**Background**

We lease fabric cutters to garment factories. Their long knives dull within a shift, and users sharpen them carelessly. We need a knife sharpener with two driven grinding wheels that sits on the cutter head, comes down on the knife by compressed air and lifts clear again. Leased machines run long hours in lint and grinding dust, and our own fitters refurbish them between customers.

**Goals**

- Grind both sides of the edge in one pass.
- Lower and lift the wheels by 80 mm at 150 mm/s.
- Run at 3,000 rpm with 7 N steady on each wheel, and bear 15 N for the few seconds of a hard pass.
- Let a fitter set each wheel 0.6 mm either way, to 0.05 mm, with no play afterwards.
- Let wheels be changed with hand tools without losing that setting.
- Moving cables last one million lifts.

**Constraints**

- 500 units a year, at a works cost of 700 euros or less.
- At most 3 kg. With the wheels up and cables included, at most 140 mm along the knife, 210 mm across it and 270 mm high.
- Host face: two M4 screws 33 mm apart and a 5 mm key midway. The knife lies edge up, parallel to this face and 59 mm in front of it. The grinding point is 41 mm to one side of the key.
- Wheels: 59 mm across with bevelled rims, 5.5 mm thick, up to 80 g, bore 11 mm with a notch for a 2 mm pin.
- Supplies: 90 V DC, 90 W steady with short peaks to 2.8 A; air at 0.55 MPa in 4 mm tube. Motor casings must be earthed.
- The maker is a general machine builder. Casting, moulding, forging, sheet metal, machining, grinding, winding, electronics and plating are all available in house or nearby.

**Design reasoning**

**What the knife asks of the wheels**

1. *Spacing.* Two 59 mm wheels on spindles 60 mm apart leave a 1 mm gap over the knife. Tilting each spindle by about 1 degree closes it, so the bevelled rims meet at the edge.

2. *Torque.* I take a drag of 0.4 times the contact force. At 7 N, 0.4 × 7 × 0.0295 m = 0.083 N m. At 15 N it is 0.18 N m. The motor gives 0.095 N m continuously and 0.28 N m at its peak, so 15 N is for seconds only.

3. *Load cases.* Grinding puts 15 N sideways on each wheel. In a blocked descent, the cylinder's 173 N and about 24 N of carriage come down on one wheel nut, the lowest point, roughly 200 N.

**Two drives on one plate**

4. *One motor or two.* One motor would need a belt across both tilting spindles, and the belt's pull would load the adjustment. Two 40 mm drives fit the 60 mm spacing with 20 mm between them. Each is in line: motor, slit coupling, spindle, wheel.

5. *Tilt without play.* Pivot pins need bushes, which wear in grit and add cost. Instead, one 4.5 mm spring-steel plate carries both drives. Two grooves, 3 mm wide and 4 mm deep, leave webs 0.5 mm thick that bend as hinges. At 1.5 degrees the stress is E·t·θ/2L = 210,000 × 0.5 × 0.0262 / (2 × 2) = 690 MPa, with L the web's effective length. That calls for tempered spring steel and a hard stop. The cost aim also favours the plate: one piece replaces two sets of pivots.

6. *Setting the tilt.* An M4 screw holds each wing's ear, 32.7 mm from the hinge. A turn moves the ear 0.7 mm and the wheel, 30 mm below the hinge, 0.64 mm. So 0.05 mm is 28 degrees of the key. The ear is held between the screw head and two jammed nuts with a wave washer. A dog point in a waist of the screw ends the travel, and a nut on top locks it.

7. *The stack.* Carrier arm, plate, spacer block and cross bar are clamped by M6 screws and located by two 4 mm dowels. The bar's underside is 13 mm above the plate, which leaves 5.8 mm over the jam nuts.

**Getting down to the knife**

8. *Cylinder.* At 32 mm square it cannot stand in the 20 mm between the drives, so it stands beside them and an L-shaped arm reaches across. A plain cylinder with separate rails would add parts to align. I buy a guided 20 × 80 cylinder with rubber bumpers, which serves the cost aim too. It lifts with 0.55 × 236 mm² = 130 N against about 24 N.

9. *Bracket.* A C45 angle holds the cylinder on the host face. A 22 mm radius scallop lets the near drive, 20 mm in radius, pass.

**Spindles that live in grit**

10. *Bearings.* Two sealed 608 bearings, 20 mm apart, share one bore. The wheel hangs 44 mm below the lower one, so 15 N puts 15 × 64/20 = 48 N on it, which is little for a 608. A wave washer takes out the play. An 8 mm shaft throughout would bend 0.015 mm at the wheel.

11. *Replaceable end.* A collar joins the spindle to a separate wheel arbor, so a damaged arbor comes off with one set screw. The collar runs 0.3 mm clear in the flange, to keep grit out. The spindles turn against each other. Spindle A has a left-hand thread, so drag tightens both wheel nuts.

12. *Mass.* Flanges and housings are 6061 aluminium. In steel the two drives would gain about 0.5 kg and leave nothing in hand under the 3 kg limit.

**Motors for a 90 V rail**

13. Each motor has ferrite magnets in a steel tube, an armature wound for 90 V and 0.5 A, and two brushes on a round card. Each card also carries a 0.63 A slow fuse and a thermal link, in series with the brushes. Without them a jammed wheel would hold its motor at 2.1 A, about 190 W of heat in a winding meant for 0.5 A. The fuse lets the 0.9 A of a hard pass through for its few seconds. The link opens at 102 °C; whether that suits the motor is for the heating test to show. For brush changes the cap comes off with two tie screws, and the card after one M2 screw in the tube.

**Cables that move a million times**

14. A cable led straight from the motor to the terminals would bend at its grommet on every lift. Instead each is clipped to a post on the carriage and to an anchor on the cylinder, 90 mm apart. The loop between rolls at a radius of 45 mm, ten times the cable's 4.5 mm. High-flex PUR cable is rated for 7.5. The third core earths the motor casing.

**Making**

At 500 sets a year, casting tools would not pay, since every bearing seat needs turning anyway.

- *Laser-cut:* arm, cross bar, cable anchor and post; holes are finished afterwards. The motor plate is cut, ground flat, then grooved with its wings screwed down. Spare stock at the web ends is milled off with the laser's hardened edge.
- *Milled:* bracket, and yoke in 7075.
- *Sawn:* spacer block.
- *Turned:* flanges, housings, shields, tubes, caps, collars, bearing spacers, lead guards, nuts and adjusting screws. Spindles, arbors and motor shafts are also ground. Bearing seats that must align are cut in one chucking.
- *Others:* brush cards are FR4 boards; brush springs are coiled stainless wire.
- *Bought:* cylinder, elbows, bearings, couplings, magnets, armature stacks, commutators, brushes and their guides, connectors, fuses, thermal links, terminal strip, clips and fasteners.

**Assembly and service**

1. Build each armature, then close the motor round it: shield, tube, brush card, guard, cap, tie screws.
2. Load spindle and bearings into the housing, fit the circlip, join the motor and tighten the coupling through the side hole. Fit the collar.
3. Stack block, plate, arm and bar on the dowels; fit the adjusting screws and their stops.
4. Screw on the drives, then fit the cable post and arbors.
5. Screw the cylinder to the bracket, fit the yoke, set the carriage on its dowels and screw it on.
6. Fit terminals and anchor; clip the cables free of twist and wire them.
7. On the host, fit the wheels and set the tilts on a test knife.

Wheels change with two 14 mm spanners, one on the arbor's hexagon and one on the nut. The tilt screws stay locked.

**Check against the brief**

- Both sides in one pass: met by layout; edge quality to be tested.
- Lift 80 mm: not shown. It takes a piston seated at both ends, and the rubber bumpers stand 0.5 mm proud of each cover; whether the air presses them flat is to be tested. If not, they must be softer. 150 mm/s: to be tested with the host's throttles.
- 3,000 rpm at 7 N: not shown. Grinding takes 0.083 of 0.095 N m, and the 0.012 N m left must also turn two sealed 608s. Their drag is to be measured; if it is higher, they need lighter seals. At 15 N the speed falls to roughly 2,100 rpm; heating to be tested.
- Wheel setting: fineness met, 0.05 mm in 28 degrees of turn. From upright, the outward range is met with 0.78 mm. Inward it isn't shown: the ear meets the head's outer rim at 0.85 × 30/36.5 = 0.70 mm, less what the wave washer gives. Closing the wheels on the edge uses 0.5 mm of the inward travel and leaves 0.2 mm at most. If the buyer counts the 0.6 mm from there, it is missed and the spindles must stand closer. Freedom from play is to be tested: the hinge has none, but grinding presses the ear on the nuts through the wave washer, which may give and would then have to be stiffer.
- Wheel change: met.
- One million lifts: to be tested; the drawn loop is above the cable's rated radius.
- Mass: estimated at 2.4 kg, though a tally of parts comes nearer 2.7 kg, both without the catch called for below; to be weighed with it.
- Size: met, about 118 × 185 × 235 mm with cables.
- Host, wheel and supply interfaces: met in size and steady power; 2 × 0.5 A at 90 V is 90 W. A hard pass on both wheels draws about 1.8 A for seconds, under the 2.8 A peak. Starting both motors at once would take about 4.2 A, so the host's supply must limit the current, which the buyer has yet to confirm.
- Earthing and dust: to be tested.
- Cost: not costed; the sum against 700 euros is due before release. The flexure plate and the bought guided cylinder serve it.

Still open, to be settled before release:

- With 15 N on one wheel only, at full stroke, the slim guide rods may let the set move about 0.3 mm (estimate, to be tested), six times the 0.05 mm of the setting. Thicker rods would have to cure that. With both wheels on the knife these side forces cancel, but the drags along the knife add up.
- A blocked descent on the far wheel puts about 200 N × 70 mm = 14 N m on the cylinder's rods and their end screws; their stresses are to be worked out, then tested. If they are too high, the descent needs a lower air pressure.
- The hinge webs work at high stress, so the tilt stops must be set correctly, and a steel grade and temper chosen for 690 MPa.
- The terminal strip and the spare cable stand up to 19 mm behind the plane of the host face, above the bracket. The host must leave that space free; if the buyer can't grant it, strip and cable must move forward.

Hazards I don't accept. Both needs are missed and must be met before release (the model has neither the guard nor the catch):

- What blocks a descent may also be a hand, caught with about 200 N between turning wheels and a bare edge. Wheels and knife need an interlocked guard on the cutter head. Its shape, and a switch that stops the wheels and the descent, have to be worked out on the head itself.
- Only air holds the carriage up; there is no brake. If the air fails, the carriage drops toward the knife and any hand at the wheels, so a mechanical catch, within the 0.3 kg left, must hold it up. It has to be worked out how the catch lets go only when air is sent to lower the wheels, what holds the carriage part-way down, and how the catch outlasts a million lifts in grit. A cylinder with an end lock would hold the top position only, and one that fits beside the drives has still to be found.

design.py (build123d, millimetres) builds the pieces and their assembly, and ends with product, the parts list, where each made piece names the folder of its shop programs. Its other words: bodies: what moves as one, the first standing still; joins: how the copies of a body hold; joints: a tree, each at 0 in the pose drawn; after: joints that move first; holds_by: the pair that keeps a setting, or hand, or load; stops: copies that meet at the end of a range; followers: pushed along until they touch; cables: drawn only; order: each copy with the way it comes from, and how far; show: about six seconds of the product at work; stands: false if it is held, hung or bolted down; mounted: what a wall, door or bench holds; part_of: the larger machine; limbs: a latch, tab or flap that bends as part of its piece; yearly: how many are made in a year; spec: the ratings, loads, sizes and flows of such a product; drives: what moves each axis; tools: tool points with their payload; tolerances: datums, sizes and fits that matter, by piece. Part 1 of 3:

FILE: design.py
"""Twin-motor knife sharpener of a multi-ply fabric cutter: a guided air cylinder lowers two grinding spindles on a flexure plate."""

import math

from build123d import *


EDGE = 0.3  # broken edges and lead-ins
FIT = 0.02  # comes off a spigot or shaft end, or off the reamer for a pressed pin
TRUE_FIT = 0.01  # comes off the ground seats that keep a wheel running true
M3_CLEAR, M4_CLEAR, M6_CLEAR = 3.4, 4.5, 6.6
M3_HEAD_BORE, M3_HEAD_DEEP, M4_SINK = 5.8, 3.3, 9
TAP_DRILL = {2: 1.6, 3: 2.5, 4: 3.3, 6: 5, 10: 9}

# Motor plate: two wings on flexure webs, each with an ear for its adjusting screw
PLATE_Z, PLATE_T, PLATE_L = 34.5, 4.5, 100
PLATE_BACK, PLATE_FRONT, PLATE_CORNER = -20, 22.5, 10
EAR, EAR_ROOT, EAR_BREAK = 12, 3, 1
HINGE_Y, GROOVE_W = 11.3, 3
WEB_T, GROOVE_R = 0.5, 1
TILT = 1.5  # degrees each way: 0.8 mm at the wheel, 690 MPa in the web
DRIVE_Y, DRIVE_PILOT, DRIVE_PCD = 30, 24, 34
ADJUST_X, ADJUST_Y = PLATE_FRONT + EAR / 2, (PLATE_L - EAR) / 2
ADJUST_L, ADJUST_PITCH, WAVE_GAP, M4_NUT_H = 35, 0.7, 0.8, 3.2
BUTTON_D, BUTTON_H, BUTTON_RIM, BUTTON_TOP_D, BUTTON_R, BUTTON_KEY, BUTTON_KEY_DEEP = 7.6, 2.2, 0.3, 3.1, 4.2, 2.5, 1.3  # the head of ISO 7380 M4
ADJUST_DOWN, ADJUST_UP, ADJUST_WAIST_D, ADJUST_RUN_OUT = 0.85, 0.75, 2.6, 2  # a waist in the screw meets a dog point at the full tilt
DOG_D, DOG_L, DOG_SCREW_L, DOG_PLAY = 2, 1, 4, 0.1  # ISO 4028 M3
PLATE_TOP = PLATE_Z + PLATE_T

# The stack on the centre line: carrier arm, plate, spacer block, cross bar
FRONT_SCREW_X, MIDDLE_SCREW_X, REAR_SCREW_X, M6_WASHER_T = 16.5, 5, -13.5, 1.6
DOWEL_D, DOWEL_L, YOKE_DOWEL_L, DOWEL_SLIP = 4, 24, 10, 0.03
STACK_DOWELS, DOWEL_OUT, DOWEL_REAMED, DOWEL_DRILLED = [(-4.5, -5), (10.75, 5)], 3, 3.3, 3.8  # the arm's dowel holes are blind
ARM_T, ARM_W, ARM_LEG_W, ARM_END_Y, ARM_BEND_R, ARM_ROOT, ARM_CORNER = 6, 19, 30, -43.5, 12, 6, 1
BLOCK_W, BLOCK_H, BLOCK_BREAK = 18, 13, 0.4
BLOCK_BACK = -22  # keeps the cable post off the plate's edge and the far drive
BAR_W, BAR_T, BAR_CORNER, BAR_BREAK = 12.5, 9, 2, 0.5
STEM_BACK, STEM_ROOT = -10, 3.5
ARM_Z, BAR_Z = PLATE_Z - ARM_T, PLATE_TOP + BLOCK_H

# Lift cylinder, 20 x 80, with two guide rods
CYL_X, CYL_Y, CYL_SIDE, CYL_L, CYL_POSTS = -41, -26.5, 32, 124, 22
CYL_CORNER = (CYL_SIDE - CYL_POSTS) / 2
FRONT_COVER_L, REAR_COVER_L, SEAM = 19, 12, 0.25
SLOT_W, SLOT_FLOOR_W, SLOT_DEEP = 5.6, 7.2, 4.5
GROOVE_NUT_L, GROOVE_NUT_TOP, GROOVE_NUT_FOOT = 10, 0.6, 4.1
SLEEVE_NUT_D, FRONT_NUT_L, REAR_NUT_L = 9, 11, 7.5
CYL_BORE, STROKE, ROD_D, GUIDE_D, GUIDE_L, TIE_BOLT_D = 20, 80, 10, 6, 130, 5
GUIDE_BUSH_D, GUIDE_BUSH_Z, BUSH_PLAY = 8, (0, 21), 0.03  # each guide rod has a bush in the cover and one in the barrel
ROD_BUSH_D, ROD_SEAL_D, PISTON_GROOVE_D = 12, 14, 16
BUMPER_ID, BUMPER_CORD, BUMPER_GROOVE_W, BUMPER_PROUD = 14.5, 2, 2.5, 0.5  # a rubber ring in each cover brakes the piston before it seats
FRONT_PORT_Z, REAR_PORT_Z, PORT_DEEP, SEAL_SQUEEZE, GASKET_T, GASKET_SQUEEZE = 14, 118, 4.5, 0.3, 0.5, 0.1
BARREL_L = CYL_L - FRONT_COVER_L - REAR_COVER_L
PISTON_L = BARREL_L - STROKE
TIE_POSTS = [(CYL_POSTS / 2, -CYL_POSTS / 2), (-CYL_POSTS / 2, CYL_POSTS / 2)]
GUIDE_POSTS = [(CYL_POSTS / 2, CYL_POSTS / 2), (-CYL_POSTS / 2, -CYL_POSTS / 2)]
YOKE_T, YOKE_GAP, YOKE_PITCH = 7, 0.5, 12
YOKE_HOLES = [(YOKE_PITCH / 2, YOKE_PITCH / 2), (-YOKE_PITCH / 2, -YOKE_PITCH / 2)]
YOKE_DOWEL_PITCH, GUIDE_SEAT_D, GUIDE_SEAT_DEEP = 19, 6.1, 1.5
YOKE_DOWELS = [(YOKE_DOWEL_PITCH / 2, -YOKE_DOWEL_PITCH / 2), (-YOKE_DOWEL_PITCH / 2, YOKE_DOWEL_PITCH / 2)]

# Bracket, about the cylinder's axis; z = 0 is the face that the cylinder stands on
BRACKET_W, BRACKET_H, BRACKET_T, BRACKET_FACE, BRACKET_BREAK = 45, 21, 6, -32.5, 0.8
KEY_W, KEY_DEEP, HOST_PITCH = 5, 4, 33
SCALLOP_R, ROD_HOLE, GUIDE_HOLE = 22, 11, 7
SCALLOP_AT = (-CYL_X, -DRIVE_Y - CYL_Y)
ROD_OUT = BRACKET_T + YOKE_GAP
CYL_Z = PLATE_Z + YOKE_T + ROD_OUT

# Drive: flange, bearing housing, motor tube, rear cap
DRIVE_D, FLANGE_H, HOUSING_H, TUBE_L, CAP_H, CAP_BREAK = 40, 11, 45, 79, 17.5, 0.8
SPIGOT_L, DRIP_D, DRIP_DEEP, SIDE_HOLE_D, SIDE_HOLE_Z, SIDE_HOLE_ANGLE = 4, 21.5, 0.8, 4.2, 4.5, 270
FLANGE_SEAT_D = 37  # the rim beyond it stays off the flexure web
SEAL_GAP, NOSE_D, NOSE_L, SEAT_ROOM = 0.3, 26, 3, 0.2
B608, B695, B684 = (8, 22, 7), (5, 13, 4), (4, 9, 4)  # bore, outside, width
INNER_RING = {B608: 12.5, B695: 7.6, B684: 5.6}
BEARING_SPAN, CIRCLIP_Z, CIRCLIP_T, CIRCLIP_GROOVE, CIRCLIP_SLOT = 20, -1.5, 1, 23, 1.1  # DIN 472
SPINDLE_WAVE, MOTOR_WAVE = (21.6, 17.8, 0.3, 1.2), (12.6, 10, 0.2, 0.8)  # outside, inside, sheet, working height
WAVE_SET = 0.5  # so much higher when free
COUPLING_BORE, MOTOR_PILOT, MOTOR_PILOT_L, MOTOR_PCD = 18, 24, 1.5, 32
DRIVE_TAP_DEEP, DRIVE_DRILL_DEEP, MOTOR_SCREW_SEAT = 11, 13.5, 21
LOWER_BEARING_Z = CIRCLIP_Z + CIRCLIP_T
BEARING_SHOULDER = LOWER_BEARING_Z + BEARING_SPAN + B608[2] + SPINDLE_WAVE[3]

# Spindle, from the lower bearing's underside
SPINDLE_END, SPINDLE_BODY_D, SPINDLE_STEP, STUB_D, SPINDLE_TOP = -13, 11, 27.5, 6, 36
FLAT_R, FLAT_TOP, STUB_FLAT_R, STUB_FLAT_L, RELIEF_W, RELIEF_DEEP = 3.3, -3, 2.5, 7, 1.1, 0.2
SPACER_D, SPACER_ID, SPACER_PLAY = 21.8, 19, 0.2
COUPLING_D, COUPLING_L, COUPLING_Z, COUPLING_SCREW = 16, 16, 29, 2.5
ACCESS_Z, ACCESS_ANGLE, ACCESS_TAP_DEEP, PLUG_SUNK = LOWER_BEARING_Z + COUPLING_Z + COUPLING_SCREW, 225, 6.3, 0.1

# Collar, wheel arbor and wheel nut, from the tip
HEX_AF, NUT_H, NUT_BEVEL, SEAT_D, WHEEL_T, HEX_H, HEX_BEVEL, NECK_D, NECK_L = 14, 6, 2, 11, 5.5, 6, 0.7, 9, 4.5
SEAT_L, SEAT_LEAD = 4.5, 0.5  # shorter than the wheel is thick, so that the nut clamps the wheel
LEFT_MARK_D = 3  # a dimple in the tip tells the left-hand arbor
WHEEL_THREAD, WHEEL_PITCH, TIP_Z, THREAD_RELIEF_D, THREAD_RELIEF_W = 10, 1, 0.3, 8.5, 1.5
NUT_FACE_D, PIN_D, PIN_L, PIN_OUT, PIN_Z = 13.4, 2, 6, 1.2, 9
SHANK_L, WAIST_D, WAIST_W, WAIST_Z, ARBOR_SCREW_ANGLE = 14, 7, 5, 6.5, 45
FLAT_ANGLES = (ARBOR_SCREW_ANGLE - 45, ARBOR_SCREW_ANGLE + 45)  # spindle and arbor are pushed to the same wall of the collar, so their play cancels
COLLAR_D, COLLAR_BREAK, COLLAR_NOSE_L = 17, 0.5, 2
HEX_CORNERS = HEX_AF / math.cos(math.radians(30))
HEX_Z = NUT_H + WHEEL_T
SEAT_Z = HEX_Z - SEAT_L
THREAD_END_Z = SEAT_Z - THREAD_RELIEF_W
COLLAR_Z = HEX_Z + HEX_H + NECK_L
HOUSING_Z = PLATE_TOP + FLANGE_H
SPINDLE_Z = HOUSING_Z + LOWER_BEARING_Z
COLLAR_L, COLLAR_SCREW_Z = SPINDLE_Z - COLLAR_Z, PLATE_TOP + SIDE_HOLE_Z - COLLAR_Z
ARBOR_ANGLES = (-8, 211)

# Brushed motor, 90 V, 30 W, from the tube's lower end
SLEEVE_Z, SLEEVE_HOLE, CABLE_ANGLE, CABLE_D = 7.2, 6.5, 138, 4.5
LABEL_Z, LABEL_L, LABEL_W, LABEL_ANGLE = 38, 57, 23, 245
TIMING_SCREW_Z, STOP_SCREW_Z, SIDE_SCREW_D, STOP_SCREW_L = 76.7, 61.5, 2, 4
FAR_STOP_SCREW_Z = 22  # the other magnet's stop is a flush set screw
TUBE_ID, TUBE_SEAT_D, TUBE_LAND_D, SHIELD_H, SHIELD_PROUD, SHIELD_HOLE, SHIELD_RECESS, SHIELD_SEAT_Z = 35, 37, 34.4, 10, 0.2, 9.5, 0.5, 5
TIE_PCD, TIE_ANGLE, TIMING_SLOT_W, TIMING_SLOT_DEEP = 30, 50, 2.1, 2.5
CAP_SPIGOT_L, CAP_ROOM_D, CAP_ROOM_Z, CAP_RELIEF_D = 3.5, 34, 11, 7
O_RING, O_RING_GAP = 1.5, 1.2  # holds the card down whatever its thickness
SHAFT_D, SHAFT_COLLAR_D, SHAFT_RELIEF_D, SHAFT_LAND_L, SHAFT_END, SHAFT_FLAT_R = 6, 6.5, 5.9, 6, -7.5, 2
MAGNET_Z, MAGNET_L, MAGNET_ID, MAGNET_ARC, GLUE = 14, 49, 25.6, 135, 0.05
CORE_D, CORE_Z, CORE_L, SLOTS, TOOTH_W, SLOT_ROOT_D, SLOT_TIP_D, END_TURNS = 24.8, 16.5, 44, 10, 2.2, 12, 22.6, 5.5
BORE_UNDER = 0.015
COMMUTATOR_D, COMMUTATOR_L, COMMUTATOR_LEAD, HUB_D = 10, 9, 1, 8
INSULATOR_L, INSULATOR_PLAY = 6, 0.1  # the end turns lie on two tubes on the shaft; the rear one ends at the commutator
FRONT_BEARING_Z, REAR_BEARING_Z = SHIELD_SEAT_Z - SHIELD_PROUD + MOTOR_WAVE[3], TUBE_L + CAP_ROOM_Z
COMMUTATOR_Z = CORE_Z + CORE_L + END_TURNS
CAP_SEAT_Z = CAP_ROOM_Z + B684[2]
CAP_FLOOR_Z = CAP_SEAT_Z + SHIELD_RECESS
MOTOR_Z = HOUSING_Z + HOUSING_H + SHIELD_PROUD
# Brush timing: each magnet lies against a stop screw in the tube, a timing screw keys the tube to the cap, and the tie screws key the cap to the card
STOP_OFFSET = 90 - MAGNET_ARC / 2 - math.degrees(math.asin(SIDE_SCREW_D / (DRIVE_D - 2 * STOP_SCREW_L)))
TIMING_ANGLE, CARD_ANGLE = TIE_ANGLE - STOP_OFFSET, TIE_ANGLE - 90
STOP_SCREWS = [(TIMING_ANGLE, STOP_SCREW_Z), (TIE_ANGLE + STOP_OFFSET, FAR_STOP_SCREW_Z)]

# Brush gear, with the brushes along x; z = 0 is the card's underside
CARD_D, CARD_HOLE, CARD_T, CARD_TIE_HOLE, NOTCH_W, NOTCH_END = 36.8, 12.4, 1.6, 3.2, 1.2, 11.2
BRUSH, BRUSH_L, BRUSH_PLAY, GUIDE_WALL, TAB_X, TAB_HOLE, TAB_OUT = 4, 6, 0.1, 0.4, 10, 1.3, 1
GUIDE_IN, GUIDE_OUT = 6.5, 14.9  # 2.4 of creepage to the tube
HOLD_PIN_D, HOLD_PIN_X, HOLD_BACK, PIGTAIL_X = 0.8, 8.7, 0.5, 10  # a pin through brush and guide holds the brush back while the card goes in or out
SPRING_D, SPRING_WIRE, SPRING_FREE, SPRING_COILS = 3.6, 0.25, 8.5, 6  # 0.75 N on a new brush, 0.4 N on a worn one
GUARD_D, GUARD_ID, GUARD_SPIGOT_L, GUARD_PLAY = 13.4, 10.8, 1.4, 0.2
SOCKET_Y, SOCKET_PITCH, SOCKET_HOLE, SOCKET_PIN, SOCKET_PIN_OUT = 10.5, 5, 0.95, 0.64, 1.8  # JST XH
SOCKET_W, SOCKET_BACK, SOCKET_FRONT, SOCKET_H, SOCKET_WALL, SOCKET_FLOOR, PLUG_TOP = 9.9, 2.35, 3.4, 7, 0.7, 2, 9.8
CUTOUT_AT, CUTOUT_PITCH, CUTOUT_HOLE = (9, 7.5), 3.7, 0.8
CUTOUT_W, CUTOUT_DEEP, CUTOUT_H = 6, 2.6, 7
FUSE_AT, FUSE_PITCH, FUSE_D, FUSE_H = (8.5, -8.5), 5.08, 8.5, 8  # stays under the live cores
LEAD_D, LEAD_OUT = 0.6, 1.5
EARTH_AT, CORE_WIRE_D = (-7, 10.5), 1.3
RELIEF_R, SHEATH_END_R = 13.7, 11.5  # a tie behind the grommet takes the cable's pull
CARD_Z = TUBE_L - CAP_SPIGOT_L - O_RING_GAP - CARD_T
GUARD_L = REAR_BEARING_Z - GUARD_PLAY - CARD_Z - CARD_T
SPRING_L = GUIDE_OUT - GUIDE_WALL - COMMUTATOR_D / 2 - BRUSH_L
TAB_Y = (BRUSH + BRUSH_PLAY + GUIDE_WALL) / 2

# Cable anchor on the cylinder's left groove: x runs from the groove toward the terminal strip, y up
ANCHOR_Z, ANCHOR_T, ANCHOR_BACK, ANCHOR_FRONT, ANCHOR_H, ANCHOR_CORNER, ANCHOR_PITCH = 140, 2.5, -133, 6, 26, 3, 15
ANCHOR_CLIPS, CLIP_PITCH, ANCHOR_EARTH = (-119, 0), 12, (-85, 0)
CLIP_D, CLIP_W, CLIP_T, CLIP_GAP, CLIP_BEND, CLIP_HOLE, CLIP_REACH, CLIP_END, M4_WASHER_T = 4, 10, 1.2, 0.2, 1, 4.4, 10, 15, 0.8
TAG_HOLE, TAG_RING, TAG_T, TAG_BEND, TAG_TAIL, TAG_W, TAG_EYE, TOOTH_WASHER_T = 3.2, 5.5, 0.3, 4.5, 7.5, 3, 1.4, 0.4

# Cable post on the spacer block's rear end, parallel to the anchor; y runs up from the carrier arm
POST_T, POST_W, POST_H, POST_CORNER, POST_PITCH, POST_TAP_DEEP, POST_DRILL_DEEP = 2.5, 26, 137, 2, 9, 4.5, 5.5
POST_CLIPS = (-9, 124)  # 90 from the anchor's clips, for loops of 10 cable diameters' radius
LOOP_LEG = STROKE / 2 + 10  # straight cable under a clip of the post, with the carriage up

# Terminal strip, 2 poles, 6 mm2, on the cylinder's front groove
STRIP_Z, STRIP_PITCH, STRIP_W, STRIP_H, STRIP_HOLE = 125.5, 11.5, 21, 17.5, 3.6
STRIP_TUBE, STRIP_BORE, STRIP_SCREW, STRIP_HEAD, STRIP_SY, FERRULE_D = 6.2, 4.1, 3.5, 5.6, 5.4, 2.6
MOUTH_W, MOUTH_H, MOUTH_DEEP = 8, 6.3, 2
STRIP_MID = 1.2 + STRIP_TUBE / 2
STRIP_BODY_H = STRIP_MID + STRIP_TUBE / 2 + 0.8
FERRULE_H = STRIP_MID - (STRIP_BORE - FERRULE_D) / 2
STRIP_SHUT = STRIP_MID - math.sqrt(STRIP_BORE**2 - STRIP_SCREW**2) / 2  # the host's side comes screwed down
TIE_AT, TIE_WAY = (-49, -50, 158), (-0.3, -0.25, -0.9)

# Push-in elbow, M5 for 4 mm tube
ELBOW_HEX, ELBOW_HEX_H, ELBOW_BODY, ELBOW_AXIS, ELBOW_REACH, ELBOW_COLLAR, ELBOW_BORE, AIR_TUBE = 8, 4, 10.5, 12, 18.5, 2.2, 2.5, 4

# Thread: pitch, head diameter, head height, key
CAP_SCREWS = {2: (0.4, 3.8, 2, 1.5), 3: (0.5, 5.5, 3, 2.5), 4: (0.7, 7, 4, 3), 6: (1, 10, 6, 5)}
SET_SCREW_KEYS = {2: 0.9, 3: 1.5, 4: 2}
PAN_SCREWS = {2: (0.4, 4, 1.6), 3: (0.5, 5.6, 2.4), 4: (0.7, 8, 3.1)}

UP, DOWN = (Align.CENTER, Align.CENTER, Align.MIN), (Align.CENTER, Align.CENTER, Align.MAX)
FLIP = Rot(180, 0, 0)


def half_section(*points):
    """The section of a turned piece, from (diameter, z) corners."""
    with BuildSketch(Plane.XZ) as section:
        with BuildLine():
            Polyline(*[(d / 2, z) for d, z in points], close=True)
        make_face()
    return section.sketch


def outline(corners):
    """A flat outline from corners (x, y) and rounded corners (x, y, radius)."""
    with BuildSketch() as flat:
        with BuildLine():
            Polyline(*[c[:2] for c in corners], close=True)
        make_face()
        for x, y, radius in (c for c in corners if len(c) == 3):
            fillet(flat.vertices().sort_by_distance((x, y, 0))[0], radius)
    return flat.sketch


def mirrored(half):
    """The corners on the side of -y, followed by their images."""
    return [*half, *[(x, -y, *rest) for x, y, *rest in reversed(half)]]


def polar(radius, angle):
    return radius * math.cos(math.radians(angle)), radius * math.sin(math.radians(angle))


def bolt_circle(diameter, count, start=0):
    return [polar(diameter / 2, start + 360 * k / count) for k in range(count)]


def radial(radius, angle, z):
    """A place on a round piece, with its z pointing outward."""
    return Rot(0, 0, angle) * Location((radius, 0, z), (0, 90, 0))


def spots(points, z=0, turn=Location()):
    return [Pos(x, y, z) * turn for x, y in points]


def drill_point(d):
    return d / 2 / math.tan(math.radians(59))


def square(side, radius):
    return [(x * side / 2, y * side / 2, radius) for x, y in ((1, -1), (1, 1), (-1, 1), (-1, -1))]


# ---------------------------------------------------------------- frame and carriage

EAR_X = PLATE_FRONT + EAR
PLATE_OUTLINE = mirrored([
    (PLATE_BACK, PLATE_CORNER - PLATE_L / 2, EAR_BREAK), (PLATE_BACK + PLATE_CORNER, -PLATE_L / 2, EAR_BREAK),
    (EAR_X, -PLATE_L / 2, EAR_BREAK), (EAR_X, EAR - PLATE_L / 2, EAR_BREAK), (PLATE_FRONT, EAR - PLATE_L / 2, EAR_ROOT)])
ARM_OUTLINE = [
    (CYL_X - ARM_LEG_W / 2, ARM_END_Y, ARM_CORNER), (CYL_X + ARM_LEG_W / 2, ARM_END_Y, ARM_CORNER), (CYL_X + ARM_LEG_W / 2, -ARM_W / 2, ARM_ROOT),
    (PLATE_FRONT, -ARM_W / 2, ARM_CORNER), (PLATE_FRONT, ARM_W / 2, ARM_CORNER), (CYL_X - ARM_LEG_W / 2, ARM_W / 2, ARM_BEND_R)]
BAR_OUTLINE = mirrored([
    (STEM_BACK, -BLOCK_W / 2, BAR_CORNER), (PLATE_FRONT, -BLOCK_W / 2, STEM_ROOT), (PLATE_FRONT, -PLATE_L / 2, EAR_BREAK),
    (PLATE_FRONT + BAR_W - BAR_CORNER, -PLATE_L / 2), (PLATE_FRONT + BAR_W, BAR_CORNER - PLATE_L / 2)])
YOKE_OUTLINE = square(ARM_LEG_W, (ARM_LEG_W - CYL_POSTS) / 2)
STACK_SCREWS = [(x, 0) for x in (FRONT_SCREW_X, MIDDLE_SCREW_X, REAR_SCREW_X)]
ADJUSTERS = [(ADJUST_X, -ADJUST_Y), (ADJUST_X, ADJUST_Y)]
DRIVE_CENTRES = [(0, -DRIVE_Y), (0, DRIVE_Y)]
DRIVE_HOLES = bolt_circle(DRIVE_PCD, 4, 45)
PLATE_DRIVE_HOLES = [(x, cy + y) for _, cy in DRIVE_CENTRES for x, y in DRIVE_HOLES]
ARM_YOKE_HOLES = [(CYL_X + x, CYL_Y + y) for x, y in YOKE_HOLES]
ARM_DOWELS = [*STACK_DOWELS, *[(CYL_X + x, CYL_Y + y) for x, y in YOKE_DOWELS]]
BLOCK_POST_HOLES = [(BLOCK_BACK, side * POST_PITCH / 2, BLOCK_H / 2) for side in (-1, 1)]
HOST_HOLES = [(side * HOST_PITCH / 2, -BRACKET_H / 2) for side in (-1, 1)]
DOG_X = ADJUST_X - ADJUST_WAIST_D / 2 - DOG_PLAY
DOG_LEVEL = BAR_Z + BAR_T / 2 - PLATE_Z  # along the adjusting screw, from its head
ADJUST_WAIST = (-DOG_LEVEL - DOG_D / 2 - ADJUST_DOWN, -DOG_LEVEL + DOG_D / 2 + ADJUST_UP)


def make_bracket():
    with BuildPart() as bracket:
        with Locations((0, BRACKET_FACE, 0)):
            Box(BRACKET_W, CYL_SIDE / 2 - BRACKET_FACE, BRACKET_T, align=(Align.CENTER, Align.MIN, Align.MAX))
            Box(BRACKET_W, BRACKET_T, BRACKET_H, align=(Align.CENTER, Align.MIN, Align.MAX))
        with Locations((0, BRACKET_FACE, -BRACKET_H / 2)):
            Box(KEY_W, 2 * KEY_DEEP, BRACKET_H, mode=Mode.SUBTRACT)  # takes the host's 5 mm key
        chamfer(bracket.edges().group_by(Axis.Y)[0], BRACKET_BREAK)
        with Locations(*[Location((x, BRACKET_FACE, z), (90, 0, 0)) for x, z in HOST_HOLES]):
            Hole(M4_CLEAR / 2, BRACKET_T)
        with Locations(SCALLOP_AT):
            Hole(SCALLOP_R)  # clears the near drive
        Hole(ROD_HOLE / 2)
        with Locations(*GUIDE_POSTS):
            Hole(GUIDE_HOLE / 2)
        with Locations(*[Location((x, y, -BRACKET_T), (180, 0, 0)) for x, y in TIE_POSTS]):
            CounterSinkHole(M4_CLEAR / 2, M4_SINK / 2, BRACKET_T, 90)
    return bracket.part


def make_yoke():
    with BuildPart() as yoke:
        extrude(outline(YOKE_OUTLINE), YOKE_T)
        with Locations(*YOKE_HOLES):
            Hole(3 / 2)
        with Locations(Rot(180, 0, 0)):
            CounterSinkHole(M4_CLEAR / 2, M4_SINK / 2, YOKE_T, 90)  # for the piston rod
        with Locations(*[Location((x, y, 0), (180, 0, 0)) for x, y in GUIDE_POSTS]):
            CounterBoreHole(M3_CLEAR / 2, M3_HEAD_BORE / 2, M3_HEAD_DEEP, YOKE_T)  # for the guide rods
        with Locations(*spots(GUIDE_POSTS, YOKE_T)):
            Hole(GUIDE_SEAT_D / 2, GUIDE_SEAT_DEEP)
        with Locations(*YOKE_DOWELS):
            Hole((DOWEL_D - FIT) / 2)
    return yoke.part


def make_carrier_arm():
    with BuildPart() as arm:
        extrude(outline(ARM_OUTLINE), ARM_T)
        with Locations(*STACK_SCREWS):
            Hole(M6_CLEAR / 2)
        with Locations(*ARM_YOKE_HOLES):
            Hole(M3_CLEAR / 2)
        with Locations(*spots(ARM_DOWELS, ARM_T)):
            CounterSinkHole((DOWEL_D + DOWEL_SLIP) / 2, DOWEL_D / 2 + EDGE, DOWEL_REAMED, 90)
            Hole(DOWEL_D / 2 - 0.1, DOWEL_DRILLED)
    return arm.part


def make_motor_plate():
    with BuildPart() as plate:
        extrude(outline(PLATE_OUTLINE), PLATE_T)
        with BuildSketch(Plane.YZ):
            with Locations((-HINGE_Y, 0), (HINGE_Y, 0)):
                RectangleRounded(GROOVE_W, 2 * (PLATE_T - WEB_T), GROOVE_R)
        extrude(amount=EAR_X, both=True, mode=Mode.SUBTRACT)
        with Locations(*[Location((x, y, 0), (180, 0, 0)) for x, y in DRIVE_CENTRES]):
            CounterSinkHole(DRIVE_PILOT / 2, DRIVE_PILOT / 2 + EDGE, PLATE_T, 90)
        with Locations(*PLATE_DRIVE_HOLES):
            Hole(M3_CLEAR / 2)
        with Locations(*STACK_SCREWS):
            Hole(M6_CLEAR / 2)
        with Locations(*ADJUSTERS):
            Hole(M4_CLEAR / 2)
        with Locations(*STACK_DOWELS):
            Hole((DOWEL_D + DOWEL_SLIP) / 2)
    return plate.part


def make_spacer_block():
    with BuildPart() as block:
        with Locations((BLOCK_BACK, 0)):
            Box(PLATE_FRONT - BLOCK_BACK, BLOCK_W, BLOCK_H, align=(Align.MIN, Align.CENTER, Align.MIN))
        chamfer(block.faces().sort_by(Axis.X)[-1].edges(), BLOCK_BREAK)
        with Locations(*STACK_SCREWS[:2]):
            Hole(M6_CLEAR / 2)
        with Locations(STACK_SCREWS[2]):
            Hole(6 / 2)  # tapped: holds arm and plate while the bar is off
        with Locations(*STACK_DOWELS):
            Hole((DOWEL_D - FIT) / 2)
        with Locations(*[Location(at, (0, 90, 0)) for at in BLOCK_POST_HOLES]):
            Cylinder(3 / 2, POST_TAP_DEEP, align=UP, mode=Mode.SUBTRACT)  # for the cable post
            Cylinder(TAP_DRILL[3] / 2, POST_DRILL_DEEP, align=UP, mode=Mode.SUBTRACT)
    return block.part


def make_cross_bar():
    with BuildPart() as bar:
        extrude(outline(BAR_OUTLINE), BAR_T)
        chamfer(bar.faces().sort_by(Axis.Z)[-1].edges(), BAR_BREAK)
        with Locations(*STACK_SCREWS[:2]):
            Hole(6 / 2)
        with Locations(*ADJUSTERS):
            Hole(4 / 2)
        with Locations(*STACK_DOWELS):
            Hole((DOWEL_D + DOWEL_SLIP) / 2)
        with Locations(*[Location((x, y, BAR_T / 2), (0, -90, 0)) for x, y in ADJUSTERS]):
            Cylinder(3 / 2, ADJUST_X - PLATE_FRONT, align=UP, mode=Mode.SUBTRACT)  # for the tilt stops
    return bar.part


def make_adjusting_screw():
    """A button-head screw, threaded up to its head for the jam nuts; its waist lies inside the cross bar."""
    rim, top = (BUTTON_D / 2, BUTTON_RIM), (BUTTON_TOP_D / 2, BUTTON_H)
    with BuildPart() as screw:
        with BuildSketch(Plane.XZ):
            with BuildLine():
                Polyline(top, (0, BUTTON_H), *[(d / 2, z) for d, z in shank(4, ADJUST_L, ADJUST_PITCH)], (4 / 2, 0), (BUTTON_D / 2, 0), rim)
                RadiusArc(top, rim, BUTTON_R)
            make_face()
        revolve()
        revolve(ring_section(ADJUST_WAIST_D, BUTTON_D, ADJUST_WAIST[0], ADJUST_WAIST[1] - ADJUST_WAIST[0]), mode=Mode.SUBTRACT)
        extrude(key_socket(BUTTON_H, BUTTON_KEY), -BUTTON_KEY_DEEP, mode=Mode.SUBTRACT)
        with Locations((0, 0, BUTTON_H - BUTTON_KEY_DEEP)):
            Cone(0, BUTTON_KEY / 2, drill_point(BUTTON_KEY), align=DOWN, mode=Mode.SUBTRACT)
    return screw.part


# ---------------------------------------------------------------- spindle unit

def broken(d, z0, z1, low=EDGE, high=EDGE):
    """An outside diameter from z0 up to z1, with its ends chamfered."""
    return [*([(d - 2 * low, z0)] if low else []), (d, z0 + low), (d, z1 - high), *([(d - 2 * high, z1)] if high else [])]


def bored(d, z0, z1, low=EDGE, high=EDGE):
    """A bore from z0 up to z1, with lead-ins at its ends."""
    return [*([(d + 2 * low, z0)] if low else []), (d, z0 + low), (d, z1 - high), *([(d + 2 * high, z1)] if high else [])]


FLANGE_OUTSIDE = broken(DRIVE_PILOT - FIT, -SPIGOT_L, 0, high=0) + [(FLANGE_SEAT_D, 0)] + broken(DRIVE_D, EDGE, FLANGE_H, low=0)
FLANGE_INSIDE = (bored(DRIP_D, -SPIGOT_L, DRIP_DEEP - SPIGOT_L, 0, 0) + bored(COLLAR_D + 2 * SEAL_GAP, DRIP_DEEP - SPIGOT_L, FLANGE_H - NOSE_L - SEAT_ROOM)
                 + bored(NOSE_D, FLANGE_H - NOSE_L - SEAT_ROOM, FLANGE_H, low=0))
HOUSING_OUTSIDE = broken(NOSE_D - FIT, -NOSE_L, 0, high=0) + broken(DRIVE_D, 0, HOUSING_H)
HOUSING_INSIDE = (bored(B608[1], -NOSE_L, BEARING_SHOULDER, high=0) + bored(COUPLING_BORE, BEARING_SHOULDER, HOUSING_H - MOTOR_PILOT_L - SEAT_ROOM, 0, 0)
                  + bored(MOTOR_PILOT, HOUSING_H - MOTOR_PILOT_L - SEAT_ROOM, HOUSING_H, low=0))
SPINDLE_OUTSIDE = (broken(B608[0] - TRUE_FIT, SPINDLE_END, 0, 0.5, 0) + broken(B608[0], 0, B608[2], 0, 0) + broken(SPINDLE_BODY_D, B608[2], BEARING_SPAN)
                   + broken(B608[0], BEARING_SPAN, SPINDLE_STEP, low=0) + broken(STUB_D - FIT, SPINDLE_STEP, SPINDLE_TOP, 0, 0.5))
SPINDLE_RELIEFS = [B608[2] - RELIEF_W, BEARING_SPAN]
SPACER_L = BEARING_SPAN - B608[2] - SPACER_PLAY
SPACER_OUTSIDE, SPACER_INSIDE = broken(SPACER_D, 0, SPACER_L), bored(SPACER_ID, 0, SPACER_L, 0, 0)
COLLAR_OUTSIDE = broken(COLLAR_D, 0, COLLAR_L - COLLAR_NOSE_L, COLLAR_BREAK, COLLAR_BREAK) + broken(SPINDLE_BODY_D, COLLAR_L - COLLAR_NOSE_L, COLLAR_L, low=0)
COLLAR_INSIDE = bored(B608[0], 0, COLLAR_L, 0.2, EDGE)
COLLAR_SCREWS = [*[(a, COLLAR_SCREW_Z) for a in FLAT_ANGLES], (ARBOR_SCREW_ANGLE, WAIST_Z)]
ARBOR_OUTSIDE = (broken(WHEEL_THREAD, TIP_Z, SEAT_Z, 0.7, 0) + broken(SEAT_D - TRUE_FIT, SEAT_Z + SEAT_LEAD, HEX_Z, 0, 0) + broken(HEX_CORNERS, HEX_Z, HEX_Z + HEX_H, HEX_BEVEL, HEX_BEVEL)
                 + broken(NECK_D, HEX_Z + HEX_H, COLLAR_Z, 0, 0) + broken(B608[0] - TRUE_FIT, COLLAR_Z, COLLAR_Z + SHANK_L, 0, 0.5))
NUT_OUTSIDE = [(NUT_FACE_D, 0), (HEX_CORNERS, NUT_BEVEL), (HEX_CORNERS, NUT_H - NUT_BEVEL), (NUT_FACE_D, NUT_H)]
MOTOR_HOLES, TIE_HOLES = bolt_circle(MOTOR_PCD, 2), bolt_circle(TIE_PCD, 2, TIE_ANGLE)


def ring_section(d0, d1, z, width):
    return half_section((d0, z), (d1, z), (d1, z + width), (d0, z + width))


def on_axis(profile):
    """An outside profile, closed along the axis."""
    return half_section((0, profile[0][1]), *profile, (0, profile[-1][1]))


def make_flange():
    with BuildPart() as flange:
        revolve(half_section(*FLANGE_OUTSIDE, *reversed(FLANGE_INSIDE)))
        with Locations(*DRIVE_HOLES):
            Hole(M3_CLEAR / 2)
        with Locations(radial(0, SIDE_HOLE_ANGLE, SIDE_HOLE_Z)):
            Cylinder(SIDE_HOLE_D / 2, DRIVE_D, align=UP, mode=Mode.SUBTRACT)  # the key reaches the collar's set screws
    return flange.part


def make_bearing_housing():
    with BuildPart() as housing:
        revolve(half_section(*HOUSING_OUTSIDE, *reversed(HOUSING_INSIDE)))
        revolve(ring_section(COUPLING_BORE, CIRCLIP_GROOVE, CIRCLIP_Z, CIRCLIP_SLOT), mode=Mode.SUBTRACT)
        with Locations(*DRIVE_HOLES):
            Cylinder(3 / 2, DRIVE_TAP_DEEP, align=UP, mode=Mode.SUBTRACT)
            Cylinder(TAP_DRILL[3] / 2, DRIVE_DRILL_DEEP, align=UP, mode=Mode.SUBTRACT)
        with Locations(*[Location((x, y, 0), (180, 0, 0)) for x, y in MOTOR_HOLES]):
            Cylinder(M3_HEAD_BORE / 2, MOTOR_SCREW_SEAT, align=DOWN, mode=Mode.SUBTRACT)
            Cylinder(M3_CLEAR / 2, HOUSING_H, align=DOWN, mode=Mode.SUBTRACT)
        with Locations(radial(0, ACCESS_ANGLE, ACCESS_Z)):
            Cylinder(TAP_DRILL[4] / 2, DRIVE_D, align=UP, mode=Mode.SUBTRACT)  # the key reaches the coupling
        with Locations(radial(DRIVE_D / 2, ACCESS_ANGLE, ACCESS_Z)):
            Cylinder(4 / 2, ACCESS_TAP_DEEP, align=DOWN, mode=Mode.SUBTRACT)  # a set screw plugs it
    return housing.part


def make_spindle():
    with BuildPart() as spindle:
        revolve(on_axis(SPINDLE_OUTSIDE))
        for z in SPINDLE_RELIEFS:
            revolve(ring_section(B608[0] - 2 * RELIEF_DEEP, SPINDLE_BODY_D, z, RELIEF_W), mode=Mode.SUBTRACT)
        with Locations(*[radial(FLAT_R, a, (SPINDLE_END + FLAT_TOP) / 2) for a in FLAT_ANGLES]):
            Box(FLAT_TOP - SPINDLE_END, B608[0], B608[0], align=UP, mode=Mode.SUBTRACT)
        with Locations(radial(STUB_FLAT_R, ACCESS_ANGLE, SPINDLE_TOP - STUB_FLAT_L / 2)):
            Box(STUB_FLAT_L, STUB_D, STUB_D, align=UP, mode=Mode.SUBTRACT)
    return spindle.part


def make_bearing_spacer():
    """A little shorter than the spindle's body, so that the wave washer loads the balls."""
    with BuildPart() as spacer:
        revolve(half_section(*SPACER_OUTSIDE, *reversed(SPACER_INSIDE)))
    return spacer.part


def make_collar():
    with BuildPart() as collar:
        revolve(half_section(*COLLAR_OUTSIDE, *reversed(COLLAR_INSIDE)))
        with Locations(*[radial(0, a, z) for a, z in COLLAR_SCREWS]):
            Cylinder(4 / 2, COLLAR_D, align=UP, mode=Mode.SUBTRACT)
    return collar.part


def make_wheel_arbor(left=False):
    with BuildPart() as arbor:
        with BuildSketch():
            RegularPolygon(HEX_CORNERS / 2, 6)
        extrude(amount=COLLAR_Z + SHANK_L)
        revolve(on_axis(ARBOR_OUTSIDE), mode=Mode.INTERSECT)
        revolve(ring_section(THREAD_RELIEF_D, SEAT_D, THREAD_END_Z, THREAD_RELIEF_W), mode=Mode.SUBTRACT)
        revolve(ring_section(WAIST_D, NECK_D, COLLAR_Z + WAIST_Z - WAIST_W / 2, WAIST_W), mode=Mode.SUBTRACT)  # the set screw's burr stays off the fit
        with Locations(radial(0, 0, PIN_Z)):
            Hole((PIN_D - FIT) / 2)  # reamed through, so that the pin can be driven out
        if left:
            with Locations((0, 0, TIP_Z)):
                Cone(LEFT_MARK_D / 2, 0, LEFT_MARK_D / 2, align=UP, mode=Mode.SUBTRACT)
    return arbor.part


def make_left_hand_wheel_arbor():
    return make_wheel_arbor(left=True)


def make_wheel_nut():
    with BuildPart() as nut:
        with BuildSketch():
            RegularPolygon(HEX_CORNERS / 2, 6)
        extrude(amount=NUT_H)
        revolve(half_section(*NUT_OUTSIDE, *reversed(bored(WHEEL_THREAD, 0, NUT_H, 0.2, 0.2))), mode=Mode.INTERSECT)
    return nut.part


def make_coupling():
    with BuildPart() as coupling:
        revolve(half_section(*broken(COUPLING_D, 0, COUPLING_L), *reversed(bored(STUB_D, 0, COUPLING_L / 2, high=0) + bored(B695[0], COUPLING_L / 2, COUPLING_L, low=0))))
        for k in range(4):
            with Locations(Location((0, 0, COUPLING_L / 2 + 1.3 * (k - 1.5)), (0, 0, 90 + 180 * k))):
                with Locations((COUPLING_D / 4, 0)):
                    Box(COUPLING_D, COUPLING_D, 0.4, mode=Mode.SUBTRACT)  # slits
        with Locations(*[radial(0, 90, z) for z in (COUPLING_SCREW, COUPLING_L - COUPLING_SCREW)]):
            Cylinder(3 / 2, COUPLING_D, align=UP, mode=Mode.SUBTRACT)
    return coupling.part


# ---------------------------------------------------------------- motor

TUBE_OUTSIDE = broken(DRIVE_D, 0, TUBE_L)
TUBE_INSIDE = (bored(TUBE_SEAT_D, 0, SHIELD_H - SHIELD_PROUD, high=0) + bored(TUBE_LAND_D, SHIELD_H - SHIELD_PROUD, MAGNET_Z, 0, 0) + bored(TUBE_ID, MAGNET_Z, CARD_Z, 0, 0)
               + bored(TUBE_SEAT_D, CARD_Z, TUBE_L, low=0))
SHIELD_OUTSIDE = broken(MOTOR_PILOT - FIT, -MOTOR_PILOT_L, 0, high=0) + broken(TUBE_SEAT_D - FIT, 0, SHIELD_H)
SHIELD_INSIDE = (bored(COUPLING_BORE, -MOTOR_PILOT_L, SHIELD_RECESS, high=0) + bored(SHIELD_HOLE, SHIELD_RECESS, SHIELD_SEAT_Z, 0, 0) + bored(B695[1], SHIELD_SEAT_Z, SHIELD_H, low=0))
CAP_OUTSIDE = broken(TUBE_SEAT_D - FIT, -CAP_SPIGOT_L, 0, high=0) + broken(DRIVE_D, 0, CAP_H, high=CAP_BREAK)
CAP_INSIDE = bored(CAP_ROOM_D, -CAP_SPIGOT_L, CAP_ROOM_Z, 0, 0) + bored(B684[1], CAP_ROOM_Z, CAP_SEAT_Z, high=0) + bored(CAP_RELIEF_D, CAP_SEAT_Z, CAP_FLOOR_Z, 0, 0)
SHAFT_STEPS = [  # diameter, from, to
    (B695[0] - FIT, SHAFT_END, FRONT_BEARING_Z), (B695[0], FRONT_BEARING_Z, FRONT_BEARING_Z + B695[2]), (SHAFT_COLLAR_D, FRONT_BEARING_Z + B695[2], CORE_Z),
    (SHAFT_D, CORE_Z, CORE_Z + SHAFT_LAND_L), (SHAFT_RELIEF_D, CORE_Z + SHAFT_LAND_L, CORE_Z + CORE_L - SHAFT_LAND_L), (SHAFT_D, CORE_Z + CORE_L - SHAFT_LAND_L, CORE_Z + CORE_L),
    (SHAFT_RELIEF_D, CORE_Z + CORE_L, COMMUTATOR_Z), (B695[0], COMMUTATOR_Z, REAR_BEARING_Z), (B684[0], REAR_BEARING_Z, REAR_BEARING_Z + B684[2])]
SHAFT_OUTSIDE = [*broken(*SHAFT_STEPS[0], high=0), *[corner for step in SHAFT_STEPS[1:-1] for corner in broken(*step, 0, 0)], *broken(*SHAFT_STEPS[-1], low=0)]
GUARD_OUTSIDE = broken(CARD_HOLE - GUARD_PLAY, -GUARD_SPIGOT_L, 0, 0.2, 0) + broken(GUARD_D, 0, GUARD_L, 0, 0)
GUARD_INSIDE = bored(GUARD_ID, -GUARD_SPIGOT_L, GUARD_L, 0, 0)
CARD_TURN = Rot(0, 0, CARD_ANGLE)
CARD_TIE_HOLES = bolt_circle(TIE_PCD, 2, 90)
TAB_HOLES = [(x, y) for x in (-TAB_X, TAB_X) for y in (-TAB_Y, TAB_Y)]
SOCKET_PINS = [(side * SOCKET_PITCH / 2, SOCKET_Y) for side in (-1, 1)]
CUTOUT_PINS = [(CUTOUT_AT[0] + side * CUTOUT_PITCH / 2, CUTOUT_AT[1]) for side in (-1, 1)]
FUSE_PINS = [(FUSE_AT[0] + side * FUSE_PITCH / 2, FUSE_AT[1]) for side in (-1, 1)]
EARTH_HOLE = tuple((CARD_TURN * Pos(*EARTH_AT)).position)[:2]
SIDE_SCREWS = [*STOP_SCREWS, (TIMING_ANGLE, TIMING_SCREW_Z)]


def make_motor_tube():
    with BuildPart() as tube:
        revolve(half_section(*TUBE_OUTSIDE, *reversed(TUBE_INSIDE)))
        with Locations(*[radial(0, angle, z) for angle, z in SIDE_SCREWS]):
            Cylinder(SIDE_SCREW_D / 2, DRIVE_D, align=UP, mode=Mode.SUBTRACT)
    return tube.part


def make_front_shield():
    with BuildPart() as shield:
        revolve(half_section(*SHIELD_OUTSIDE, *reversed(SHIELD_INSIDE)))
        with Locations(*MOTOR_HOLES, *TIE_HOLES):
            Hole(3 / 2)
    return shield.part


def make_rear_cap():
    with BuildPart() as cap:
        revolve(half_section(*CAP_OUTSIDE, (0, CAP_H), (0, CAP_FLOOR_Z), *reversed(CAP_INSIDE)))
        with Locations(*[(x, y, CAP_H) for x, y in TIE_HOLES]):
            CounterBoreHole(M3_CLEAR / 2, M3_HEAD_BORE / 2, M3_HEAD_DEEP, CAP_H - CAP_ROOM_Z)
        with Locations(radial(0, CABLE_ANGLE, SLEEVE_Z)):
            Cylinder(SLEEVE_HOLE / 2, DRIVE_D, align=UP, mode=Mode.SUBTRACT)
        with Locations((*EARTH_HOLE, CAP_H)):
            Hole(3 / 2, CAP_H - CAP_ROOM_Z)
        with Locations(Location((0, 0, -CAP_SPIGOT_L), (0, 0, TIMING_ANGLE))):
            Box(DRIVE_D / 2, TIMING_SLOT_W, TIMING_SLOT_DEEP, align=(Align.MIN, Align.CENTER, Align.MIN), mode=Mode.SUBTRACT)
    return cap.part


def make_motor_shaft():
    with BuildPart() as shaft:
        revolve(on_axis(SHAFT_OUTSIDE))
        with Locations(radial(SHAFT_FLAT_R, ACCESS_ANGLE, SHAFT_END / 2)):
            Box(-SHAFT_END, SHAFT_D, SHAFT_D, align=UP, mode=Mode.SUBTRACT)
    return shaft.part


def make_magnet():
    with BuildPart() as magnet:
        revolve(Rot(0, 0, -MAGNET_ARC / 2) * ring_section(MAGNET_ID, TUBE_ID - 2 * GLUE, 0, MAGNET_L), revolution_arc=MAGNET_ARC)
    return magnet.part


def slot_sketch(liner):
    """The armature's slots, less the room of their insulation."""
    with BuildSketch() as slots:
        Circle(SLOT_TIP_D / 2 - liner)
        Circle(SLOT_ROOT_D / 2 + liner, mode=Mode.SUBTRACT)
        with PolarLocations(CORE_D / 3, SLOTS):
            Rectangle(CORE_D / 2, TOOTH_W + 2 * liner, mode=Mode.SUBTRACT)
    return slots.sketch


def make_armature_core():
    with BuildPart() as core:
        with BuildSketch():
            Circle(CORE_D / 2)
            Circle((SHAFT_D - BORE_UNDER) / 2, mode=Mode.SUBTRACT)
            with PolarLocations(CORE_D / 2, SLOTS, 180 / SLOTS):
                Rectangle(4, 1.5, mode=Mode.SUBTRACT)  # slot mouths
        extrude(amount=CORE_L)
        extrude(slot_sketch(0), CORE_L, mode=Mode.SUBTRACT)
    return core.part


def make_armature_winding():
    with BuildPart() as winding:
        extrude(slot_sketch(0.2), CORE_L)
        revolve(half_section((HUB_D, 0), (SLOT_TIP_D, 0), (SLOT_TIP_D, -END_TURNS / 2), (SLOT_TIP_D - END_TURNS, -END_TURNS), (HUB_D, -END_TURNS)))
        revolve(half_section((HUB_D, CORE_L), (SLOT_TIP_D, CORE_L), (SLOT_TIP_D, CORE_L + END_TURNS / 2), (SLOT_TIP_D - END_TURNS, CORE_L + END_TURNS), (HUB_D, CORE_L + END_TURNS)))
    return winding.part

def make_commutator():
    with BuildPart() as commutator:
        revolve(on_axis(broken(COMMUTATOR_D, 0, COMMUTATOR_L, 0, COMMUTATOR_LEAD)))
        Cylinder(COMMUTATOR_D / 2 + 0.8, 1.5, align=UP)  # hooks for the coil ends
        with PolarLocations(HUB_D / 2, SLOTS, 180 / SLOTS):
            Box(4, 0.4, COMMUTATOR_L, align=(Align.MIN, Align.CENTER, Align.MIN), mode=Mode.SUBTRACT)
        Hole(B695[0] / 2 + FIT)
    return commutator.part


def make_brush_card():
    with BuildPart() as card:
        with BuildSketch():
            Circle(CARD_D / 2)
            Circle(CARD_HOLE / 2, mode=Mode.SUBTRACT)
            SlotOverall(2 * NOTCH_END, NOTCH_W, mode=Mode.SUBTRACT)  # for the pigtails and the holding pins
        extrude(amount=CARD_T)
        with Locations(*CARD_TIE_HOLES):
            Hole(CARD_TIE_HOLE / 2)
        with Locations(*TAB_HOLES):
            Hole(TAB_HOLE / 2)
        with Locations(*SOCKET_PINS):
            Hole(SOCKET_HOLE / 2)
        with Locations(*CUTOUT_PINS, *FUSE_PINS):
            Hole(CUTOUT_HOLE / 2)
    return card.part


def make_brush_guide():
    """A brass channel that hangs under the card; z = 0 is the card's underside."""
    room = BRUSH + BRUSH_PLAY
    with BuildPart() as guide:
        with Locations((GUIDE_IN, 0)):
            Box(GUIDE_OUT - GUIDE_IN, room + 2 * GUIDE_WALL, room + GUIDE_WALL, align=(Align.MIN, Align.CENTER, Align.MAX))
            Box(GUIDE_OUT - GUIDE_IN - GUIDE_WALL, room, room, align=(Align.MIN, Align.CENTER, Align.MAX), mode=Mode.SUBTRACT)
        with Locations(*TAB_HOLES[2:]):
            Box(1.1, GUIDE_WALL, CARD_T + TAB_OUT, align=UP)
        with Locations((HOLD_PIN_X + HOLD_BACK, 0)):
            Hole(HOLD_PIN_D / 2)
    return guide.part


def make_brush():
    with BuildPart() as brush:
        with Locations((COMMUTATOR_D / 2 + BRUSH_L, 0)):
            Box(BRUSH_L + 1, BRUSH, BRUSH, align=(Align.MAX, Align.CENTER, Align.CENTER))
        Hole(COMMUTATOR_D / 2)
        with Locations((HOLD_PIN_X, 0)):
            Hole(HOLD_PIN_D / 2)
    return brush.part


def make_brush_spring():
    with BuildPart() as spring:
        Cylinder(SPRING_D / 2, SPRING_L, align=UP)
        Hole(SPRING_D / 2 - SPRING_WIRE)
    return spring.part


def make_lead_guard():
    """Stands in the card's hole and keeps the cores off the shaft; z = 0 is the card's top."""
    with BuildPart() as guard:
        revolve(half_section(*GUARD_OUTSIDE, *reversed(GUARD_INSIDE)))
    return guard.part


def plug_section():
    """The room in the socket, with the two slots that key the plug."""
    with BuildSketch() as section:
        with Locations((0, SOCKET_Y + SOCKET_BACK - SOCKET_WALL)):
            Rectangle(SOCKET_W - 2 * SOCKET_WALL, SOCKET_BACK + SOCKET_FRONT - 2 * SOCKET_WALL, align=(Align.CENTER, Align.MAX))
        with Locations(*[(x, SOCKET_Y + SOCKET_BACK) for x, _ in SOCKET_PINS]):
            Rectangle(1, SOCKET_WALL, align=(Align.CENTER, Align.MAX))
    return section.sketch


def make_motor_socket():
    """On the card's top."""
    with BuildPart() as socket:
        with Locations((0, SOCKET_Y + SOCKET_BACK)):
            Box(SOCKET_W, SOCKET_BACK + SOCKET_FRONT, SOCKET_H, align=(Align.CENTER, Align.MAX, Align.MIN))
        extrude(Pos(0, 0, SOCKET_FLOOR) * plug_section(), SOCKET_H, mode=Mode.SUBTRACT)
        with Locations(*spots(SOCKET_PINS, -CARD_T - SOCKET_PIN_OUT)):
            Box(SOCKET_PIN, SOCKET_PIN, SOCKET_PIN_OUT + CARD_T + SOCKET_H - 1, align=UP)
    return socket.part


def make_motor_plug():
    with BuildPart() as plug:
        extrude(Pos(0, 0, SOCKET_FLOOR) * plug_section(), PLUG_TOP - SOCKET_FLOOR)
        with Locations(*SOCKET_PINS):
            Box(SOCKET_PIN - 2 * FIT, SOCKET_PIN - 2 * FIT, SOCKET_H, align=UP, mode=Mode.SUBTRACT)  # the contacts grip the pins
        with Locations(*spots(SOCKET_PINS, PLUG_TOP)):
            Box(2, 2, PLUG_TOP - SOCKET_H, align=DOWN, mode=Mode.SUBTRACT)  # for the crimps
    return plug.part


def make_thermal_link():
    """On the card's top."""
    with BuildPart() as link:
        with Locations(CUTOUT_AT):
            Box(CUTOUT_W, CUTOUT_DEEP, CUTOUT_H, align=UP)
        with Locations(*spots(CUTOUT_PINS, -CARD_T - LEAD_OUT)):
            Cylinder(LEAD_D / 2, LEAD_OUT + CARD_T + 1, align=UP)
    return link.part


def make_motor_fuse():
    """On the card's top."""
    with BuildPart() as fuse:
        with Locations(FUSE_AT):
            Cylinder(FUSE_D / 2, FUSE_H, align=UP)
        with Locations(*spots(FUSE_PINS, -CARD_T - LEAD_OUT)):
            Cylinder(LEAD_D / 2, LEAD_OUT + CARD_T + 1, align=UP)
    return fuse.part


def make_o_ring():
    with BuildPart() as ring:
        Torus((TUBE_SEAT_D - O_RING) / 2, O_RING / 2)
    return ring.part


def make_cable_sleeve():
    wall = (DRIVE_D - CAP_ROOM_D) / 2 + 0.4
    with BuildPart() as sleeve:
        revolve(half_section((CABLE_D, -wall - 1.2), (SLEEVE_HOLE - 0.5, -wall - 1.2), (SLEEVE_HOLE + 0.8, -wall), (SLEEVE_HOLE, -wall), (SLEEVE_HOLE, 0),
                             (9.5, 0), (9.5, 1), (8, 2), (6.5, 2.2), (5.8, 5), (CABLE_D, 5)))
    return sleeve.part


def make_label():
    with BuildPart() as label:
        Cylinder(DRIVE_D / 2 + 0.12, LABEL_L)
        Hole(DRIVE_D / 2)
        with BuildSketch(Plane.YZ):
            RectangleRounded(LABEL_W, LABEL_L, 2)
        extrude(amount=DRIVE_D, mode=Mode.INTERSECT)
    return label.part


# ---------------------------------------------------------------- lift cylinder; z = 0 is its lower face

def cylinder_profile():
    with BuildSketch() as profile:
        RectangleRounded(CYL_SIDE, CYL_SIDE, CYL_CORNER)
        with PolarLocations(CYL_SIDE / 2, 3, 180, 270):
            Polygon((0, SLOT_W / 2), (-SLOT_DEEP, SLOT_FLOOR_W / 2), (-SLOT_DEEP, -SLOT_FLOOR_W / 2), (0, -SLOT_W / 2), align=None, mode=Mode.SUBTRACT)  # sensor grooves
        with Locations(*TIE_POSTS):
            Circle(TIE_BOLT_D / 2, mode=Mode.SUBTRACT)
    return profile.sketch


def nut_recesses():
    with BuildSketch() as recesses:
        with Locations(*[(x * 1.5, y * 1.5) for x, y in TIE_POSTS]):
            side = CYL_POSTS / 2 + SLEEVE_NUT_D + 1
            RectangleRounded(side, side, SLEEVE_NUT_D / 2 + 0.5)
    return recesses.sketch


def port(z):
    return Location((0, CYL_SIDE / 2, z), (-90, 0, 0))


def bumper_groove(z):
    """In a cover's inner face, which lies at z."""
    deep = BUMPER_CORD - BUMPER_PROUD
    return ring_section(BUMPER_ID, BUMPER_ID + 2 * BUMPER_GROOVE_W, z - deep, 2 * deep)


def make_cylinder_barrel():
    with BuildPart() as barrel:
        extrude(cylinder_profile(), BARREL_L)
        chamfer([e for f in barrel.faces().filter_by(Axis.Z) for e in f.outer_wire().edges()], SEAM)
        Hole(CYL_BORE / 2)
        with Locations(*spots(GUIDE_POSTS, 0, FLIP)):
            CounterBoreHole(GUIDE_HOLE / 2, GUIDE_BUSH_D / 2, GUIDE_BUSH_Z[1], BARREL_L)
    return barrel.part


def make_cylinder_front_cover():
    with BuildPart() as cover:
        extrude(cylinder_profile(), FRONT_COVER_L)
        extrude(nut_recesses(), FRONT_NUT_L, mode=Mode.SUBTRACT)
        revolve(half_section((0, 0), (ROD_HOLE, 0), (ROD_HOLE, 1), (ROD_SEAL_D, 1), (ROD_SEAL_D, 4), (ROD_BUSH_D, 4), (ROD_BUSH_D, FRONT_COVER_L), (0, FRONT_COVER_L)), mode=Mode.SUBTRACT)
        revolve(bumper_groove(FRONT_COVER_L), mode=Mode.SUBTRACT)
        with Locations(*GUIDE_POSTS):
            Hole(GUIDE_BUSH_D / 2)
        with Locations(port(FRONT_PORT_Z)):
            Cylinder(5 / 2, PORT_DEEP, align=DOWN, mode=Mode.SUBTRACT)
            Cylinder(ELBOW_BORE / 2, CYL_SIDE / 2, align=DOWN, mode=Mode.SUBTRACT)
    return cover.part


def make_cylinder_rear_cover():
    with BuildPart() as cover:
        extrude(cylinder_profile(), REAR_COVER_L)
        extrude(Pos(0, 0, REAR_COVER_L - REAR_NUT_L) * nut_recesses(), REAR_NUT_L, mode=Mode.SUBTRACT)
        Cylinder(ROD_D / 2, REAR_COVER_L - 4, align=UP, mode=Mode.SUBTRACT)
        revolve(bumper_groove(0), mode=Mode.SUBTRACT)
        with Locations(*GUIDE_POSTS):
            Hole(GUIDE_HOLE / 2)
        with Locations(port(REAR_PORT_Z - CYL_L + REAR_COVER_L)):
            Cylinder(5 / 2, PORT_DEEP, align=DOWN, mode=Mode.SUBTRACT)
            Cylinder(ELBOW_BORE / 2, CYL_SIDE / 2, align=DOWN, mode=Mode.SUBTRACT)
    return cover.part


def make_cylinder_bumper():
    """Drawn free; z = 0 is the face of its cover."""
    with BuildPart() as bumper:
        with Locations((0, 0, BUMPER_PROUD - BUMPER_CORD / 2)):
            Torus((BUMPER_ID + BUMPER_CORD) / 2, BUMPER_CORD / 2)
    return bumper.part


def make_cylinder_tie_bolt():
    with BuildPart() as bolt:
        revolve(half_section((4, 0), *broken(SLEEVE_NUT_D, 0, FRONT_NUT_L, high=0), (TIE_BOLT_D, FRONT_NUT_L), (TIE_BOLT_D, CYL_L - REAR_NUT_L),
                             *broken(SLEEVE_NUT_D, CYL_L - REAR_NUT_L, CYL_L, low=0), (4, CYL_L), (4, CYL_L - 6), (0, CYL_L - 6), (0, 9), (4, 9)))
    return bolt.part


def make_sleeve(outside, bore, length):
    with BuildPart() as sleeve:
        Cylinder(outside / 2, length, align=UP)
        Hole(bore / 2)
    return sleeve.part
